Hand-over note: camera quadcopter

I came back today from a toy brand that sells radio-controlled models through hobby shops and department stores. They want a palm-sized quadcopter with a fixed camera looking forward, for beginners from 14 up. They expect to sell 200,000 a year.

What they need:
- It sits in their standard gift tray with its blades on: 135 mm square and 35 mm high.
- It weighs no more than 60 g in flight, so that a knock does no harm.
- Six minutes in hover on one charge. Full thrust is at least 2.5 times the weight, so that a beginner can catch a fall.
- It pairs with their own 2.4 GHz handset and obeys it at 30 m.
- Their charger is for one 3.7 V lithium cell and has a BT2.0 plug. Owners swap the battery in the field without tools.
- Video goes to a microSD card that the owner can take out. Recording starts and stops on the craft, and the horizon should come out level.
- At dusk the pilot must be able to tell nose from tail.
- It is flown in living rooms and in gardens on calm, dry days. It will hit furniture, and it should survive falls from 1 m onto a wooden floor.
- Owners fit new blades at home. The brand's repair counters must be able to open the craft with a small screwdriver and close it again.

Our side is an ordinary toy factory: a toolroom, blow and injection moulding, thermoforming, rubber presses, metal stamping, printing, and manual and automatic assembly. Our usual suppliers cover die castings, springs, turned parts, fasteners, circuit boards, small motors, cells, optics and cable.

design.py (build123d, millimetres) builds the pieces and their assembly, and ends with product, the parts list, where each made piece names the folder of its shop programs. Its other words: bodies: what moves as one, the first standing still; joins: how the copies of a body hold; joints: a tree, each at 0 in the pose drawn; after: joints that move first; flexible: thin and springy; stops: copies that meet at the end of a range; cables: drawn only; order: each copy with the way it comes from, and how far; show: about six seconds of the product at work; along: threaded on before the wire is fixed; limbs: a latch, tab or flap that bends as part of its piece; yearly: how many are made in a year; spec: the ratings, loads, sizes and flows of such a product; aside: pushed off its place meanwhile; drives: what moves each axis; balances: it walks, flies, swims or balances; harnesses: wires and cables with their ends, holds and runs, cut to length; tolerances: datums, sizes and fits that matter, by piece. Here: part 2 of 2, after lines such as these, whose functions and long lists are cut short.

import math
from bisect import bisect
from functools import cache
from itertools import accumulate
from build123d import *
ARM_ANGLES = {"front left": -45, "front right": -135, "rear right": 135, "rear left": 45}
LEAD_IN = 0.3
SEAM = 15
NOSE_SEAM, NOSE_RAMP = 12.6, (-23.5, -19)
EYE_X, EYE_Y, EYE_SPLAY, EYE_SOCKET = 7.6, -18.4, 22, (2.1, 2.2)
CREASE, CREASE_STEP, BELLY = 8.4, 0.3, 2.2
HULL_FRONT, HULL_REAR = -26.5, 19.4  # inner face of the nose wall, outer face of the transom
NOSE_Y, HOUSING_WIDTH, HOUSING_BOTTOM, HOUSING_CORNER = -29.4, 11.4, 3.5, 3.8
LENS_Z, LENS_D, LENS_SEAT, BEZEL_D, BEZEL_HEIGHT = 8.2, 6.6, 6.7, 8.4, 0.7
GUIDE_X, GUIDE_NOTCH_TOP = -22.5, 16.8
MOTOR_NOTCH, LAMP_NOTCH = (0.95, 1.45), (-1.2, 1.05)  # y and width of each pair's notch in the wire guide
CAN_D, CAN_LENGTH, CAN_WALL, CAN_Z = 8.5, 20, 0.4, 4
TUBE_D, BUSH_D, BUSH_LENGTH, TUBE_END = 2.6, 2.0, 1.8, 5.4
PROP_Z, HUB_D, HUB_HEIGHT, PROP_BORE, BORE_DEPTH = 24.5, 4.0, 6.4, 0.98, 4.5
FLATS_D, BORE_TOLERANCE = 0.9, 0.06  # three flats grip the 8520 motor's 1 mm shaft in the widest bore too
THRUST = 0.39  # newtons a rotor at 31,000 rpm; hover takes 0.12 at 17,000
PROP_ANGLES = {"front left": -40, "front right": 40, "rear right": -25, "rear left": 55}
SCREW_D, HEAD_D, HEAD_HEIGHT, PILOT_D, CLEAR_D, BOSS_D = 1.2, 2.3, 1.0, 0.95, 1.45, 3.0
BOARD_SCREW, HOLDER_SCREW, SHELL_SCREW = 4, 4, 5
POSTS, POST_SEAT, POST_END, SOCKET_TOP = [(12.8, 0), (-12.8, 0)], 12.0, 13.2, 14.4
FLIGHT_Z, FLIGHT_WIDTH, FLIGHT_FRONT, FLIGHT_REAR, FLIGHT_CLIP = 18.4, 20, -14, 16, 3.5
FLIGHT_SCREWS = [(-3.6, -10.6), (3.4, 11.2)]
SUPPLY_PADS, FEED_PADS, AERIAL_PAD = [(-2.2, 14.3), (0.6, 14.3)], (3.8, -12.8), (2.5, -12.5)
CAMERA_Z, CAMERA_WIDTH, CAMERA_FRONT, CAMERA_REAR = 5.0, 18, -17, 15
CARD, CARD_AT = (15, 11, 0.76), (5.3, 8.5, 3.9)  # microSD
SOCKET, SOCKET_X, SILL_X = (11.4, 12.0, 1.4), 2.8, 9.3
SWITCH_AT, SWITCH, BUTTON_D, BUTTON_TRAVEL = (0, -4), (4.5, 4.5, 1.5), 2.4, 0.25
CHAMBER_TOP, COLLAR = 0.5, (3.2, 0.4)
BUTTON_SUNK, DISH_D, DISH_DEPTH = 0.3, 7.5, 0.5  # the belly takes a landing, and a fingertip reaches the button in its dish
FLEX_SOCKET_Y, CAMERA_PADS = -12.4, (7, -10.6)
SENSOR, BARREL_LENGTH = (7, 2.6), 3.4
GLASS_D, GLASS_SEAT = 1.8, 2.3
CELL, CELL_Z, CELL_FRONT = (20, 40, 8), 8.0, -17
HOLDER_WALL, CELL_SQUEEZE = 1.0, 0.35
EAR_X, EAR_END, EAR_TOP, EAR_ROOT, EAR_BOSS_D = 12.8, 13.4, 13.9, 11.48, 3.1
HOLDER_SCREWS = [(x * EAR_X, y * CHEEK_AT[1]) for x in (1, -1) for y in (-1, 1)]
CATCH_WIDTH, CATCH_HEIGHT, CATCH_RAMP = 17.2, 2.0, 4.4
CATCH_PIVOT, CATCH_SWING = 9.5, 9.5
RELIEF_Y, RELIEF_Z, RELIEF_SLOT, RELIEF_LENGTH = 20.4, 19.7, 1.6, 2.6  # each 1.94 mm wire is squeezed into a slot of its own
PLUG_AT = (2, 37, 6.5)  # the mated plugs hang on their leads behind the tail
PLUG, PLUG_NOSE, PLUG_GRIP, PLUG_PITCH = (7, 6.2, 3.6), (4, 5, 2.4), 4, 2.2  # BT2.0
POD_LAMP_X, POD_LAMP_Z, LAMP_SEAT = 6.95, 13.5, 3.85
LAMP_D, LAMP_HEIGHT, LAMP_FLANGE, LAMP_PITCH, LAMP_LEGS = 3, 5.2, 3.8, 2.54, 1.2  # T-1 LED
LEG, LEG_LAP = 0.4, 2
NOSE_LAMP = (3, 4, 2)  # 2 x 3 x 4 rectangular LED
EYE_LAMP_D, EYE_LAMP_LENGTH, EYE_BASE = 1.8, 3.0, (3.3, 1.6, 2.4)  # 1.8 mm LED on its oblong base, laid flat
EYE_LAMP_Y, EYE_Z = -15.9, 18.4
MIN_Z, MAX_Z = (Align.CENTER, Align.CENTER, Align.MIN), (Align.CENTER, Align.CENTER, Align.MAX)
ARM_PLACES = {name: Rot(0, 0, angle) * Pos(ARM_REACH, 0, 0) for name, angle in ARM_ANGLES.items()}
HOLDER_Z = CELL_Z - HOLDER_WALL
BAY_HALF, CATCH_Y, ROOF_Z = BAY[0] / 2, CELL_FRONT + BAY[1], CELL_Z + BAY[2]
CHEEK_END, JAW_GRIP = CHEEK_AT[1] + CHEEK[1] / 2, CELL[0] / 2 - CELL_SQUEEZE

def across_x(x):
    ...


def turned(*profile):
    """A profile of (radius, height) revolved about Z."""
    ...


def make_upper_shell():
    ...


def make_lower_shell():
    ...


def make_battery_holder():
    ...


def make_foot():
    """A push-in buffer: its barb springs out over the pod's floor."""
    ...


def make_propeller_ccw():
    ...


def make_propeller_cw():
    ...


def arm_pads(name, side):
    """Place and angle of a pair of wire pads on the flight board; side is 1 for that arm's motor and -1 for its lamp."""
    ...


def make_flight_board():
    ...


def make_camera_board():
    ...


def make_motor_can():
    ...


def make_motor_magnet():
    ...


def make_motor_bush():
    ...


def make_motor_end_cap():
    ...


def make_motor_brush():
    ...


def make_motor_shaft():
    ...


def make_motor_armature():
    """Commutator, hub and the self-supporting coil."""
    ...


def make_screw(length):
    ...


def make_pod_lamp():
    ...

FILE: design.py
def make_eye_lamp():
    """It looks along -Y from its back face; its legs lap onto the flight board's underside."""
    edge, under = FLIGHT_FRONT - EYE_LAMP_Y, FLIGHT_Z - LEG / 2 - EYE_Z
    way = [(0, 0), (edge - 0.4, under), (edge + LEG_LAP, under)]
    with BuildPart() as lamp:
        with BuildSketch(Plane.XZ):
            Circle(EYE_LAMP_D / 2)
        extrude(amount=EYE_LAMP_LENGTH)
        fillet(lamp.edges().sort_by(Axis.Y)[0], EYE_LAMP_D / 2 - 0.1)
        Box(*EYE_BASE, align=(Align.CENTER, Align.MAX, Align.CENTER))
        with BuildSketch(across_x(LAMP_PITCH / 2), across_x(-LAMP_PITCH / 2)):
            Polygon(*[(y, z - LEG / 2) for y, z in way], *[(y, z + LEG / 2) for y, z in way[::-1]], align=None)
        extrude(amount=LEG / 2, both=True)
    return lamp.part


def make_nose_lamp():
    """A flat LED whose legs are cranked up to the flight board's underside."""
    back, low, high = NOSE_Y + 0.2 + NOSE_LAMP[1], NOSE_SEAM + 0.05 + NOSE_LAMP[2] / 2, FLIGHT_Z - LEG / 2
    way = [(back, low), (back + 1.5, low), (CELL_FRONT - 1, high), (FLIGHT_FRONT + LEG_LAP, high)]
    with BuildPart() as lamp:
        with Locations((0, back - NOSE_LAMP[1] / 2, low)):
            Box(*NOSE_LAMP)
        fillet(lamp.edges().filter_by(Axis.Y), 0.3)
        with BuildSketch(across_x(LAMP_PITCH / 2), across_x(-LAMP_PITCH / 2)):
            Polygon(*[(y, z - LEG / 2) for y, z in way], *[(y, z + LEG / 2) for y, z in way[::-1]], align=None)
        extrude(amount=LEG / 2, both=True)
    return lamp.part


def make_lens_module():
    """It looks along +Z from the shoulder of its sensor block."""
    with BuildPart() as module:
        Box(SENSOR[0], SENSOR[0], SENSOR[1], align=MAX_Z)
        fillet(module.edges().filter_by(Axis.Z), 0.8)
        r = LENS_D / 2
        add(turned((0, 0), (r, 0), (r, BARREL_LENGTH - 0.3), (r - 0.3, BARREL_LENGTH), (r - 0.8, BARREL_LENGTH), (1.5, BARREL_LENGTH - 0.5),
                   (1.3, BARREL_LENGTH - 0.2), (GLASS_D / 2, BARREL_LENGTH - 0.2), (GLASS_D / 2, GLASS_SEAT), (0, GLASS_SEAT)))
    return module.part


def make_front_element():
    with BuildPart() as glass:
        with Locations((0, 0, GLASS_SEAT)):
            Cylinder(GLASS_D / 2, 0.7, align=MIN_Z)
        fillet(glass.edges().sort_by(Axis.Z)[-1], 0.5)
    return glass.part


def make_card_socket():
    """It hangs from z = 0 and takes the card from +X."""
    with BuildPart() as socket:
        Box(*SOCKET, align=MAX_Z)
        with Locations((CARD_AT[0] - SOCKET_X, 0, CARD_AT[2] - CAMERA_Z + 0.02)):
            Box(CARD[0], CARD[1] + 0.1, CARD[2] - 0.04, align=MIN_Z, mode=Mode.SUBTRACT)
    return socket.part


def make_memory_card():
    with BuildPart() as card:
        with BuildSketch() as outline:
            x, y = CARD[0] / 2, CARD[1] / 2
            Polygon((-x, -y), (x, -y), (x, y), (0.2, y), (-1.1, y - 1.3), (-x, y - 1.3), align=None)
            fillet(outline.vertices(), 0.6)
        extrude(amount=CARD[2])
        with Locations((x - 1, 0, 0)):
            Box(1.2, CARD[1] - 1.5, 1 - CARD[2], align=MAX_Z)
    return card.part


def make_record_switch():
    """It hangs from z = 0; the button's collar travels in its chamber."""
    floor, neck = -CHAMBER_TOP - COLLAR[1] - BUTTON_TRAVEL, BUTTON_D / 2 + 0.05
    with BuildPart() as switch:
        Box(*SWITCH, align=MAX_Z)
        with Locations((0, 0, floor)):
            Cylinder(COLLAR[0] / 2 + 0.1, COLLAR[1] + BUTTON_TRAVEL, align=MIN_Z, mode=Mode.SUBTRACT)
            Cylinder(neck, SWITCH[2], align=MAX_Z, mode=Mode.SUBTRACT)
    return switch.part


def make_record_button():
    top = -CHAMBER_TOP - BUTTON_TRAVEL
    with BuildPart() as button:
        with Locations((0, 0, top)):
            Cylinder(COLLAR[0] / 2, COLLAR[1], align=MAX_Z)
            Cylinder(BUTTON_D / 2, CAMERA_Z + top - BELLY - BUTTON_SUNK, align=MAX_Z)
        chamfer(button.edges().sort_by(Axis.Z)[0], LEAD_IN)
    return button.part


def make_battery():
    with BuildPart() as cell:
        Box(*CELL, align=(Align.CENTER, Align.MIN, Align.MIN))
        fillet(cell.edges(), 0.9)
    return cell.part


def plug_nose(less=0):
    """The keyed nose of the battery's half of the power plug."""
    with BuildPart() as nose:
        Box(PLUG_NOSE[0], PLUG_NOSE[1] - less, PLUG_NOSE[2] - less, align=(Align.MAX, Align.CENTER, Align.CENTER))
        chamfer(nose.edges().filter_by(Axis.X).group_by(Axis.Z)[-1], 0.7)
    return nose.part


def make_power_plug():
    with BuildPart() as plug:
        Box(*PLUG, align=(Align.MAX, Align.CENTER, Align.CENTER))
        fillet(plug.edges().filter_by(Axis.X), 0.6)
        add(plug_nose(less=0.02), mode=Mode.SUBTRACT)
    return plug.part


def make_battery_plug():
    with BuildPart() as plug:
        Box(PLUG_GRIP, *PLUG[1:], align=(Align.MIN, Align.CENTER, Align.CENTER))
        fillet(plug.edges().filter_by(Axis.X), 0.6)
        add(plug_nose())
    return plug.part


if __name__ == "__main__":
    motors = [place * Pos(0, 0, CAN_Z) for place in ARM_PLACES.values()]
    lamps = [place * Pos(POD_LAMP_X, 0, POD_LAMP_Z) for place in ARM_PLACES.values()]
    hubs = {name: Pos(place.position) * Pos(0, 0, PROP_Z) * Rot(0, 0, PROP_ANGLES[name]) for name, place in ARM_PLACES.items()}
    can, magnet, bush, end_cap, brush = make_motor_can(), make_motor_magnet(), make_motor_bush(), make_motor_end_cap(), make_motor_brush()
    shaft, armature, foot, pod_lamp, eye_lamp = make_motor_shaft(), make_motor_armature(), make_foot(), make_pod_lamp(), make_eye_lamp()
    clockwise, counter_clockwise = make_propeller_cw(), make_propeller_ccw()
    board_screw, holder_screw, shell_screw = make_screw(BOARD_SCREW), make_screw(HOLDER_SCREW), make_screw(SHELL_SCREW)
    assembly = Compound(children=[
        Location() * make_upper_shell(),  # Upper shell-1
        Location() * make_lower_shell(),  # Lower shell-1
        Location() * make_battery_holder(),  # Battery holder-1
        Location((0, 0, FLIGHT_Z)) * make_flight_board(),  # Flight board-1
        Location((0, 0, CAMERA_Z)) * make_camera_board(),  # Camera board-1
        hubs["front left"] * clockwise,  # White propeller CW-1
        hubs["front right"] * counter_clockwise,  # White propeller CCW-1
        hubs["rear right"] * clockwise,  # Black propeller CW-1
        hubs["rear left"] * counter_clockwise,  # Black propeller CCW-1
        *[place * foot for place in ARM_PLACES.values()],  # Foot
        *[place * can for place in motors],  # Motor can
        *[place * Pos(0, 0, TUBE_END) * magnet for place in motors],  # Motor magnet
        *[place * Pos(0, 0, z) * bush for place in motors for z in (TUBE_END, CAN_LENGTH - BUSH_LENGTH)],  # Motor bush
        *[place * end_cap for place in motors],  # Motor end cap
        *[place * Rot(0, 0, turn) * brush for place in motors for turn in (0, 180)],  # Motor brush
        *[place * shaft for place in motors],  # Motor shaft
        *[place * armature for place in motors],  # Motor armature
        *[place * pod_lamp for place in lamps[:2]],  # Blue pod lamp
        *[place * pod_lamp for place in lamps[2:]],  # Red pod lamp
        *[Location((x, EYE_LAMP_Y, EYE_Z)) * eye_lamp for x in (EYE_X, -EYE_X)],  # Eye lamp
        Location() * make_nose_lamp(),  # Nose lamp-1
        Location((0, HULL_FRONT, LENS_Z), (90, 0, 0)) * make_lens_module(),  # Lens module-1
        Location((0, HULL_FRONT, LENS_Z), (90, 0, 0)) * make_front_element(),  # Front element-1
        Location((SOCKET_X, CARD_AT[1], CAMERA_Z)) * make_card_socket(),  # Card socket-1
        Location(CARD_AT) * make_memory_card(),  # Memory card-1
        Location((*SWITCH_AT, CAMERA_Z)) * make_record_switch(),  # Record switch-1
        Location((*SWITCH_AT, CAMERA_Z)) * make_record_button(),  # Record button-1
        Location((0, CELL_FRONT, CELL_Z)) * make_battery(),  # Battery-1
        Location(PLUG_AT) * make_power_plug(),  # Power plug-1
        Location(PLUG_AT) * make_battery_plug(),  # Battery plug-1
        *[Location((*at, FLIGHT_Z), (180, 0, 0)) * board_screw for at in FLIGHT_SCREWS],  # Board screw
        *[Location((*at, EAR_TOP)) * holder_screw for at in HOLDER_SCREWS],  # Holder screw
        *[Location((*at, POST_SEAT), (180, 0, 0)) * shell_screw for at in POSTS],  # Shell screw
    ])

MOTOR = "coreless brushed motor 8520, 3.7 V 2.75 A, 15000 rpm/V"  # sold in two hands, told apart by their leads
CAMERA_UNIT = "OV2640 camera module 2 MP, JPEG output, 2.8 V, with lens and 24-way flex tail"
SWITCH_UNIT = "tactile switch 4.5 x 4.5 x 2.5, 12 V 50 mA"
PROPELLERS = ["White propeller CW-1", "White propeller CCW-1", "Black propeller CW-1", "Black propeller CCW-1"]
POD_LAMPS = ["Blue pod lamp-1", "Blue pod lamp-2", "Red pod lamp-1", "Red pod lamp-2"]
ROTORS = list(enumerate(ARM_PLACES, 1))  # the odd ones turn clockwise, seen from above
UP, DOWN = [0, 0, 1], [0, 0, -1]
MOTOR_AMPS, BOARD_AMPS = 1.5, 0.25  # without end
SUPPLY_AMPS = 4 * MOTOR_AMPS + BOARD_AMPS


def on_arm(name, x, y, z):
    return list((ARM_PLACES[name] * Pos(x, y, z)).position)


def motor_parts(k):
    singles = [f"Motor {part}-{k}" for part in ("can", "magnet", "end cap", "shaft", "armature")]
    return singles + [f"Motor {part}-{2 * k - i}" for part in ("bush", "brush") for i in (1, 0)]


def along_arm(name, x, y, z):
    return list(Vector(x, y, z).rotate(Axis.Z, ARM_ANGLES[name]))


def arm_harness(name, kind, ref, unit, way, guide, wires):
    """A twisted pair from a part in a pod: up the groove, along the arm's channel, through its wire guide, to pads on the flight board."""
    side = math.copysign(1, guide[0])
    mouth = on_arm(name, GUIDE_X - 7.5, 1.1 * side, SEAM + 1.8)
    inboard = [on_arm(name, GUIDE_X - 4.5, side, SEAM + 1.2), mouth]
    out = (Vector(mouth) - Vector(*arm_pads(name, side)[:2], FLIGHT_Z)).normalized()
    return {"name": f"{kind} {name}", "after": "Motor can-4",
            "ends": {"unit": unit, "pads": {"board": "Flight board-1", "ref": ref, "out": list(out)}},
            "holds": {"guide": {"by": "Upper shell-1", "at": on_arm(name, GUIDE_X, *guide), "along": along_arm(name, -1, 0, 0)}},
            "runs": [{"via": ["unit", 0, *(on_arm(name, *point) for point in way), "guide", 0, *inboard, "pads"],
                      "dressed": True, "cover": "twisted"}],
            "wires": wires}


def motor_harness(k, name):
    plus, minus = ("red", "blue") if k % 2 else ("white", "black")
    unit = {"on": f"Motor end cap-{k}", "by": "lead", "at": on_arm(name, -1, 0.4, CAN_Z),
            "out": along_arm(name, -1, 0, -0.6), "row": along_arm(name, 0, 1, 0), "pitch": 0.8}
    way = [(-3.5, 0.4, 2.8), (-5.1, 0.55, 3.7), (-5.6, 0.55, 7), (-5.7, 0.8, 12.5),
           (-6.6, 1.3, 14.9), (-9, 1.6, 15.5), (-13, 1.2, 15.1), (-16.5, 1.2, 14.9)]
    return arm_harness(name, "Motor", f"J{k}", unit, way, (MOTOR_NOTCH[0], 15.9),
                       [["VBAT", "unit.1", "pads.1", f"AWG28 PTFE {plus}", MOTOR_AMPS],
                        [f"M{k}", "unit.2", "pads.2", f"AWG28 PTFE {minus}", MOTOR_AMPS]])


def lamp_harness(k, name):
    # the pair is soldered to the lamp and sleeved on the bench, then threaded through its seat
    unit = {"on": POD_LAMPS[k - 1], "by": "solder", "at": on_arm(name, POD_LAMP_X, 0, POD_LAMP_Z - LAMP_LEGS),
            "out": along_arm(name, -0.3, 0, -1), "row": along_arm(name, 1, 0, 0), "pitch": LAMP_PITCH}
    way = [(5.3, 0, 7), (4.8, 0, 3.7), (3.2, -0.4, 2.7), (1.5, -1.7, 3), (-1.5, -1.7, 3), (-3.4, -0.6, 2.6), (-5.1, -0.75, 3.6),
           (-5.6, -0.75, 7), (-5.7, -0.9, 12.5), (-6.6, -1.3, 14.9), (-9, -1.4, 15.2), (-12.5, -0.9, 14.9), (-15, 0.6, 15.8), (-17, 0.7, 16.2)]
    return arm_harness(name, "Lamp", f"J{k + 4}", unit, way, (LAMP_NOTCH[0], 16.1),
                       [[f"LAMP{k}", "unit.1", "pads.1", "AWG36 red", 0.01], ["BLINK", "unit.2", "pads.2", "AWG36 brown", 0.01]])


def power_harness(net, ref, x, side, colour):
    """One wire of the power lead: from its pad on top of the board through its slot in the canopy, out under the tail's rim, to a solder cup of the plug."""
    way = [[-4.5 + 0.5 * side, 27.4 + 0.9 * side, 17.4], [-10, 30 + side, 15.5], [-12.5 + side, 33, 11], [-10, 36 - side, 7]]
    cup = [PLUG_AT[0] - PLUG[0], PLUG_AT[1] - side * PLUG_PITCH / 2, PLUG_AT[2]]
    return {"name": f"Power lead {colour}", "after": "Board screw-1",
            "ends": {"pad": {"board": "Flight board-1", "ref": ref, "out": [0, 1, 0.3], "after": "Nose lamp-1"},
                     "plug": {"on": "Power plug-1", "by": "lead", "at": cup, "out": [-1, 0, 0]}},
            "holds": {"relief": {"by": "Upper shell-1", "at": [x, RELIEF_Y, RELIEF_Z], "along": [0, 1, -0.2]}},
            "runs": [["pad", 5, "relief", 34, *way, "plug"]],
            "wires": [[net, "pad.1", "plug.1", f"AWG20 silicone {colour}", SUPPLY_AMPS]]}


CELL_REAR = CELL_FRONT + CELL[1]

product = {
    "name": "Palm-sized camera quadcopter",
    "yearly": 200000,
    "pieces": {
        "Upper shell": {"folder": "upper_shell", "material": "ABS", "finish": "#17171a plastic"},
        "Lower shell": {"folder": "lower_shell", "material": "ABS", "finish": "#252427 plastic"},
        "Battery holder": {"folder": "battery_holder", "material": "ABS", "finish": "#252427 plastic",
                           "flexible": True},  # only its jaws and its catch spring
        "Flight board": {"folder": "flight_board", "material": "FR4", "finish": "green plastic"},
        "Camera board": {"folder": "camera_board", "material": "FR4", "finish": "red plastic"},
        "White propeller CW": {"folder": "propeller_cw", "material": "PP", "finish": "white plastic"},
        "White propeller CCW": {"folder": "propeller_ccw", "material": "PP", "finish": "white plastic"},
        "Black propeller CW": {"folder": "propeller_cw", "material": "PP", "finish": "black plastic"},
        "Black propeller CCW": {"folder": "propeller_ccw", "material": "PP", "finish": "black plastic"},
        "Foot": {"folder": "foot", "material": "rubber EPDM", "finish": "black rubber"},
        "Motor can": {"bought": MOTOR, "material": "steel", "finish": "chrome", "grams": 1.6},
        "Motor magnet": {"bought": MOTOR, "material": "steel", "finish": "blackened steel", "grams": 2.0},
        "Motor bush": {"bought": MOTOR, "material": "sintered bronze", "finish": "bronze", "grams": 0.03},
        "Motor end cap": {"bought": MOTOR, "material": "PA6", "finish": "white plastic", "grams": 0.1},
        "Motor brush": {"bought": MOTOR, "material": "phosphor bronze", "finish": "bronze", "grams": 0.003},
        "Motor shaft": {"bought": MOTOR, "material": "stainless steel 420", "finish": "steel", "grams": 0.15},
        "Motor armature": {"bought": MOTOR, "material": "copper", "finish": "copper", "grams": 0.98},
        "Blue pod lamp": {"bought": "blue T-1 LED, 3 V 20 mA, legs cropped", "finish": "#2c3560 plastic", "grams": 0.08},
        "Red pod lamp": {"bought": "red T-1 LED, 2 V 20 mA, legs cropped", "finish": "#5c1e1c plastic", "grams": 0.08},
        "Eye lamp": {"bought": "blue 1.8 mm LED, 3 V 20 mA", "finish": "#5b86ff plastic", "grams": 0.04},
        "Nose lamp": {"bought": "red rectangular LED 2 x 3 x 4, 2 V 20 mA", "finish": "#8a1c1c plastic", "grams": 0.08},
        "Lens module": {"bought": CAMERA_UNIT, "finish": "#403b42 plastic", "grams": 0.4},
        "Front element": {"bought": CAMERA_UNIT, "material": "glass", "finish": "clear", "grams": 0.004},
        "Card socket": {"bought": "microSD socket with spring clip contacts", "finish": "steel", "grams": 0.35},
        "Memory card": {"bought": "microSD card 4 GB", "finish": "black plastic", "grams": 0.25},
        "Record switch": {"bought": SWITCH_UNIT, "finish": "steel", "grams": 0.08},
        "Record button": {"bought": SWITCH_UNIT, "finish": "black plastic", "grams": 0.02},
        "Battery": {"bought": "LiPo pouch cell 802040, 3.7 V 380 mAh 30C, shrink-wrapped, with protection board and leads",
                    "finish": "#55575c plastic", "grams": 11},
        "Power plug": {"bought": "BT2.0 male plug with silicone leads, 9 A, 15 A peak", "finish": "white plastic", "grams": 0.25},
        "Battery plug": {"bought": "BT2.0 female plug on the cell's leads, 9 A, 15 A peak", "finish": "white plastic", "grams": 0.25},
        "Board screw": {"bought": f"TAPPING {SCREW_D}x{BOARD_SCREW}"},
        "Holder screw": {"bought": f"TAPPING {SCREW_D}x{HOLDER_SCREW}"},
        "Shell screw": {"bought": f"TAPPING {SCREW_D}x{SHELL_SCREW}"},
    },
    "bodies": {"frame": ["Upper shell-1"], "button": ["Record button-1"],
               **{f"{name} rotor": [f"Motor shaft-{k}", f"Motor armature-{k}", PROPELLERS[k - 1]] for k, name in ROTORS}},
    "joins": [
        ["Lower shell-1", "Upper shell-1", "snap"],
        *[[f"Motor can-{k}", "Upper shell-1", "press"] for k, _ in ROTORS],  # four short, sharp ribs, 0.13 tight across the can, crush at about 20 N
        *[[f"Foot-{k}", "Upper shell-1", "snap"] for k, _ in ROTORS],
        *[[PROPELLERS[k - 1], f"Motor shaft-{k}", "press"] for k, _ in ROTORS],  # one ground core pin forms the bore and its flats, within the same band
        *[[lamp, "Upper shell-1", "press"] for lamp in POD_LAMPS],
        *[[lamp, "Flight board-1", "solder"] for lamp in ("Eye lamp-1", "Eye lamp-2", "Nose lamp-1")],
        ["Card socket-1", "Camera board-1", "solder"],
        ["Record switch-1", "Camera board-1", "solder"],
        ["Lens module-1", "Lower shell-1", "press"],
        ["Memory card-1", "Card socket-1", "clamp"],
        ["Battery-1", "Battery holder-1", "clamp"],
        ["Battery plug-1", "Power plug-1", "press"],
    ],
    "joints": [
        *[{"name": name, "type": "hinge", "on": "frame", "moves": f"{name} rotor", "at": on_arm(name, 0, 0, CAN_Z + CAN_LENGTH),
           "axis": DOWN if k % 2 else UP} for k, name in ROTORS],
        {"name": "record", "type": "slide", "on": "frame", "moves": "button", "at": [*SWITCH_AT, CAMERA_Z - 1],
         "axis": UP, "range": [0, BUTTON_TRAVEL]},
    ],
    "limbs": [{"name": "battery catch", "of": "Battery holder-1", "at": [0, CATCH_PIVOT, CELL_Z - HOLDER_WALL / 2], "axis": [-1, 0, 0],
               "box": [[-BAY_HALF, CHEEK_END, HOLDER_Z - 0.1], [BAY_HALF, CATCH_Y + CATCH_RAMP + 0.1, CELL_Z + CATCH_HEIGHT + 0.1]],
               "range": [0, CATCH_SWING]}],
    "stops": [{"joint": "record", "at": at, "between": ["Record button-1", "Record switch-1"]} for at in (0, BUTTON_TRAVEL)],
    # 0.637 mN m an amp: an estimated 1.5 A without end, 2.75 A at full throttle; 55,500 rpm unloaded
    "drives": [{"joint": name, "by": [f"Motor can-{k}", f"Motor armature-{k}"], "rated": 0.00095, "peak": 0.00175, "speed": 333000}
               for k, name in ROTORS],
    "balances": True,
    # VBAT: the cell, 3.7 V, 4 A in hover, 6.25 A with the drives at their rating and 11.3 A at full throttle.
    # Its plug (9 A, 15 A peak) is the only switch; the leads are AWG20 silicone (12.2 A).
    # +3V0: a regulator on each board, 40 mA for flight control and 120 mA for camera and card. +2V8, +1V2: the image sensor, 30 mA each, by its flex.
    # Motors 1 to 4: MOSFETs Q1 to Q4 (5.7 A), freewheel diodes D1 to D4 (3 A), pads J1 to J4, their own leads.
    # The processor reads each MOSFET's drop and cuts a blocked rotor.
    # Pod lamps: Q5, pads J5 to J8. Camera board: J10. Aerial: J11.
    "harnesses": [
        *[motor_harness(k, name) for k, name in ROTORS],
        *[lamp_harness(k, name) for k, name in ROTORS],
        {"name": "Aerial", "after": "Nose lamp-1",
         "ends": {"pad": {"board": "Flight board-1", "ref": "J11", "out": [-0.3, 1, 1]},
                  "tip": {"by": "open", "at": [-3, 15, 21.2], "out": [0, -1, 0.1]}},
         "runs": [{"via": ["pad", 0, [0.5, -8, 22.3], [-1.5, 0, 23.2], [-2.5, 8, 22.4], "tip"], "dressed": True}],
         "wires": [["AERIAL", "pad.1", "tip.1", "AWG32 black", 0.01]]},
        {"name": "Camera flex", "after": "@camera board",
         "ends": {"sensor": {"on": "Lens module-1", "by": "lead", "at": [0, HULL_FRONT + SENSOR[1], 6.6], "out": [0, 1, 0], "row": [1, 0, 0]},
                  "socket": {"board": "Camera board-1", "ref": "J1", "out": [0, -1, 0]}},
         "runs": [["sensor", 10, [0, -20.5, 3.8], "socket"]],  # the loop lets the tail draw back 3 mm to be plugged in
         "cables": [{"kind": "FFC 24-way 0.5 pitch", "from": "sensor", "to": "socket", "amps": 0.06}]},
        {"name": "Camera supply", "after": "Record switch-1",
         "ends": {"camera": {"board": "Camera board-1", "ref": "J3", "out": [0, -1, -0.3]},
                  "flight": {"board": "Flight board-1", "ref": "J10", "out": [0, -1, -0.3], "after": "Holder screw-1"}},
         "holds": {"dab": {"by": "glue", "on": "Camera board-1", "at": [CAMERA_PADS[0], CAMERA_FRONT + 1, CAMERA_Z - 0.7], "along": [0, -1, 0]}},
         "runs": [{"via": ["camera", 0, "dab", 0, [7.2, -19, 4.8], [7.6, -20.8, 8], [6, -21, 11.7], [0, -21, 11.8], [-4.5, -21.3, 10.3],
                           [-7, -20.8, 11.4], [-7.2, -20, 13.9], [-4.8, -19.3, 15.2], [0, -19.3, 14.8], [3.4, -20, 14.6],
                           [4.6, -19.3, 16.4], [3.9, -16.5, 17.4], "flight"], "dressed": True}],
         "wires": [["VBAT", "camera.1", "flight.1", "AWG32 red", 0.15], ["GND", "camera.2", "flight.2", "AWG32 black", 0.15]]},
        power_harness("VBAT", "J9", SUPPLY_PADS[0][0], -1, "red"),
        power_harness("GND", "J12", SUPPLY_PADS[1][0], 1, "black"),
        {"name": "Battery lead", "after": "Battery plug-1",
         "ends": {"cell": {"on": "Battery-1", "by": "lead", "at": [3, CELL_REAR, CELL_Z + 5], "out": [1, 0.8, 0], "row": [0, 0, 1], "pitch": PLUG_PITCH},
                  "plug": {"on": "Power plug-1", "drawn": "Battery plug-1", "by": "lead", "at": [PLUG_AT[0] + PLUG_GRIP, *PLUG_AT[1:]],
                           "out": [1, 0, 0], "row": [0, -1, 0], "pitch": PLUG_PITCH}},
         "runs": [["cell", 26, [12, 30.5, 10], "plug"]],
         "wires": [["VBAT", "cell.1", "plug.1", "AWG20 silicone red", SUPPLY_AMPS],
                   ["GND", "cell.2", "plug.2", "AWG20 silicone black", SUPPLY_AMPS]]},
    ],
    "order": [
        {"put": ["Upper shell-1"]},
        {"group": "flight board", "steps": [
            {"put": ["Flight board-1"]},
            {"put": ["Eye lamp-1", "Eye lamp-2"], "from": [0, -1, 0], "travel": 8},
            {"put": ["Nose lamp-1"], "from": DOWN, "travel": 8}]},
        {"put": ["@flight board"], "from": DOWN, "travel": 25},
        {"put": ["Board screw-1", "Board screw-2"], "from": DOWN, "travel": 25},
        {"put": ["Power plug-1"], "from": DOWN, "travel": 15},
        {"put": POD_LAMPS, "from": UP, "travel": 15},
        *[{"put": motor_parts(k), "from": UP, "travel": 25} for k, _ in ROTORS],
        {"group": "camera board", "steps": [
            {"put": ["Camera board-1"]},
            {"put": ["Card socket-1"], "from": DOWN, "travel": 8},
            {"put": ["Record switch-1", "Record button-1"], "from": DOWN, "travel": 8}]},
        {"group": "hull", "steps": [
            {"put": ["Lower shell-1"]},
            {"put": ["Lens module-1", "Front element-1"], "path": [[0, 5, 0], [0, 0, 20]]},
            {"put": ["@camera board"], "from": UP, "travel": 20},
            {"put": ["Battery holder-1"], "from": UP, "travel": 20},
            {"put": [f"Holder screw-{k}" for k in range(1, 5)], "from": UP, "travel": 20}]},
        {"put": ["@hull"], "from": DOWN, "travel": 30},
        {"put": ["Shell screw-1", "Shell screw-2"], "from": DOWN, "travel": 25},
        {"put": [f"Foot-{k}" for k, _ in ROTORS], "from": DOWN, "travel": 10},
        {"put": PROPELLERS, "from": UP, "travel": 15},
        {"put": ["Memory card-1"], "from": [1, 0, 0], "travel": 22},
        {"put": ["Battery-1"], "from": [0, 1, 0], "travel": 55, "aside": {"Power plug-1": [-14, 0, 0]}},
        {"put": ["Battery plug-1"], "from": [1, 0, 0], "travel": 8},
    ],
    "show": [
        {"light": True, "seconds": 0.5},
        {"move": {"record": BUTTON_TRAVEL}, "seconds": 0.3},
        {"move": {"record": 0}, "seconds": 0.3},
        {"move": {name: 360 for name in ARM_PLACES}, "seconds": 1.2},
        {"move": {name: 2520 for name in ARM_PLACES}, "seconds": 2.2, "steady": True},
        {"move": {name: 4680 if k % 2 else 3600 for k, name in ROTORS}, "seconds": 1.5, "steady": True},
    ],
    "tolerances": {copy.removesuffix("-1"): {"features": [{"at": [0, 0, BORE_DEPTH / 2], "size": [0, BORE_TOLERANCE]}]} for copy in PROPELLERS},
    "spec": {"grams": 50, "volts": 3.7, "watts": 14, "run_hours": 0.1,
             "loads": [{"on": f"Motor can-{k}", "newtons": THRUST, "way": UP, "at": on_arm(name, 0, 0, CAN_Z + CAN_LENGTH)} for k, name in ROTORS]},
}
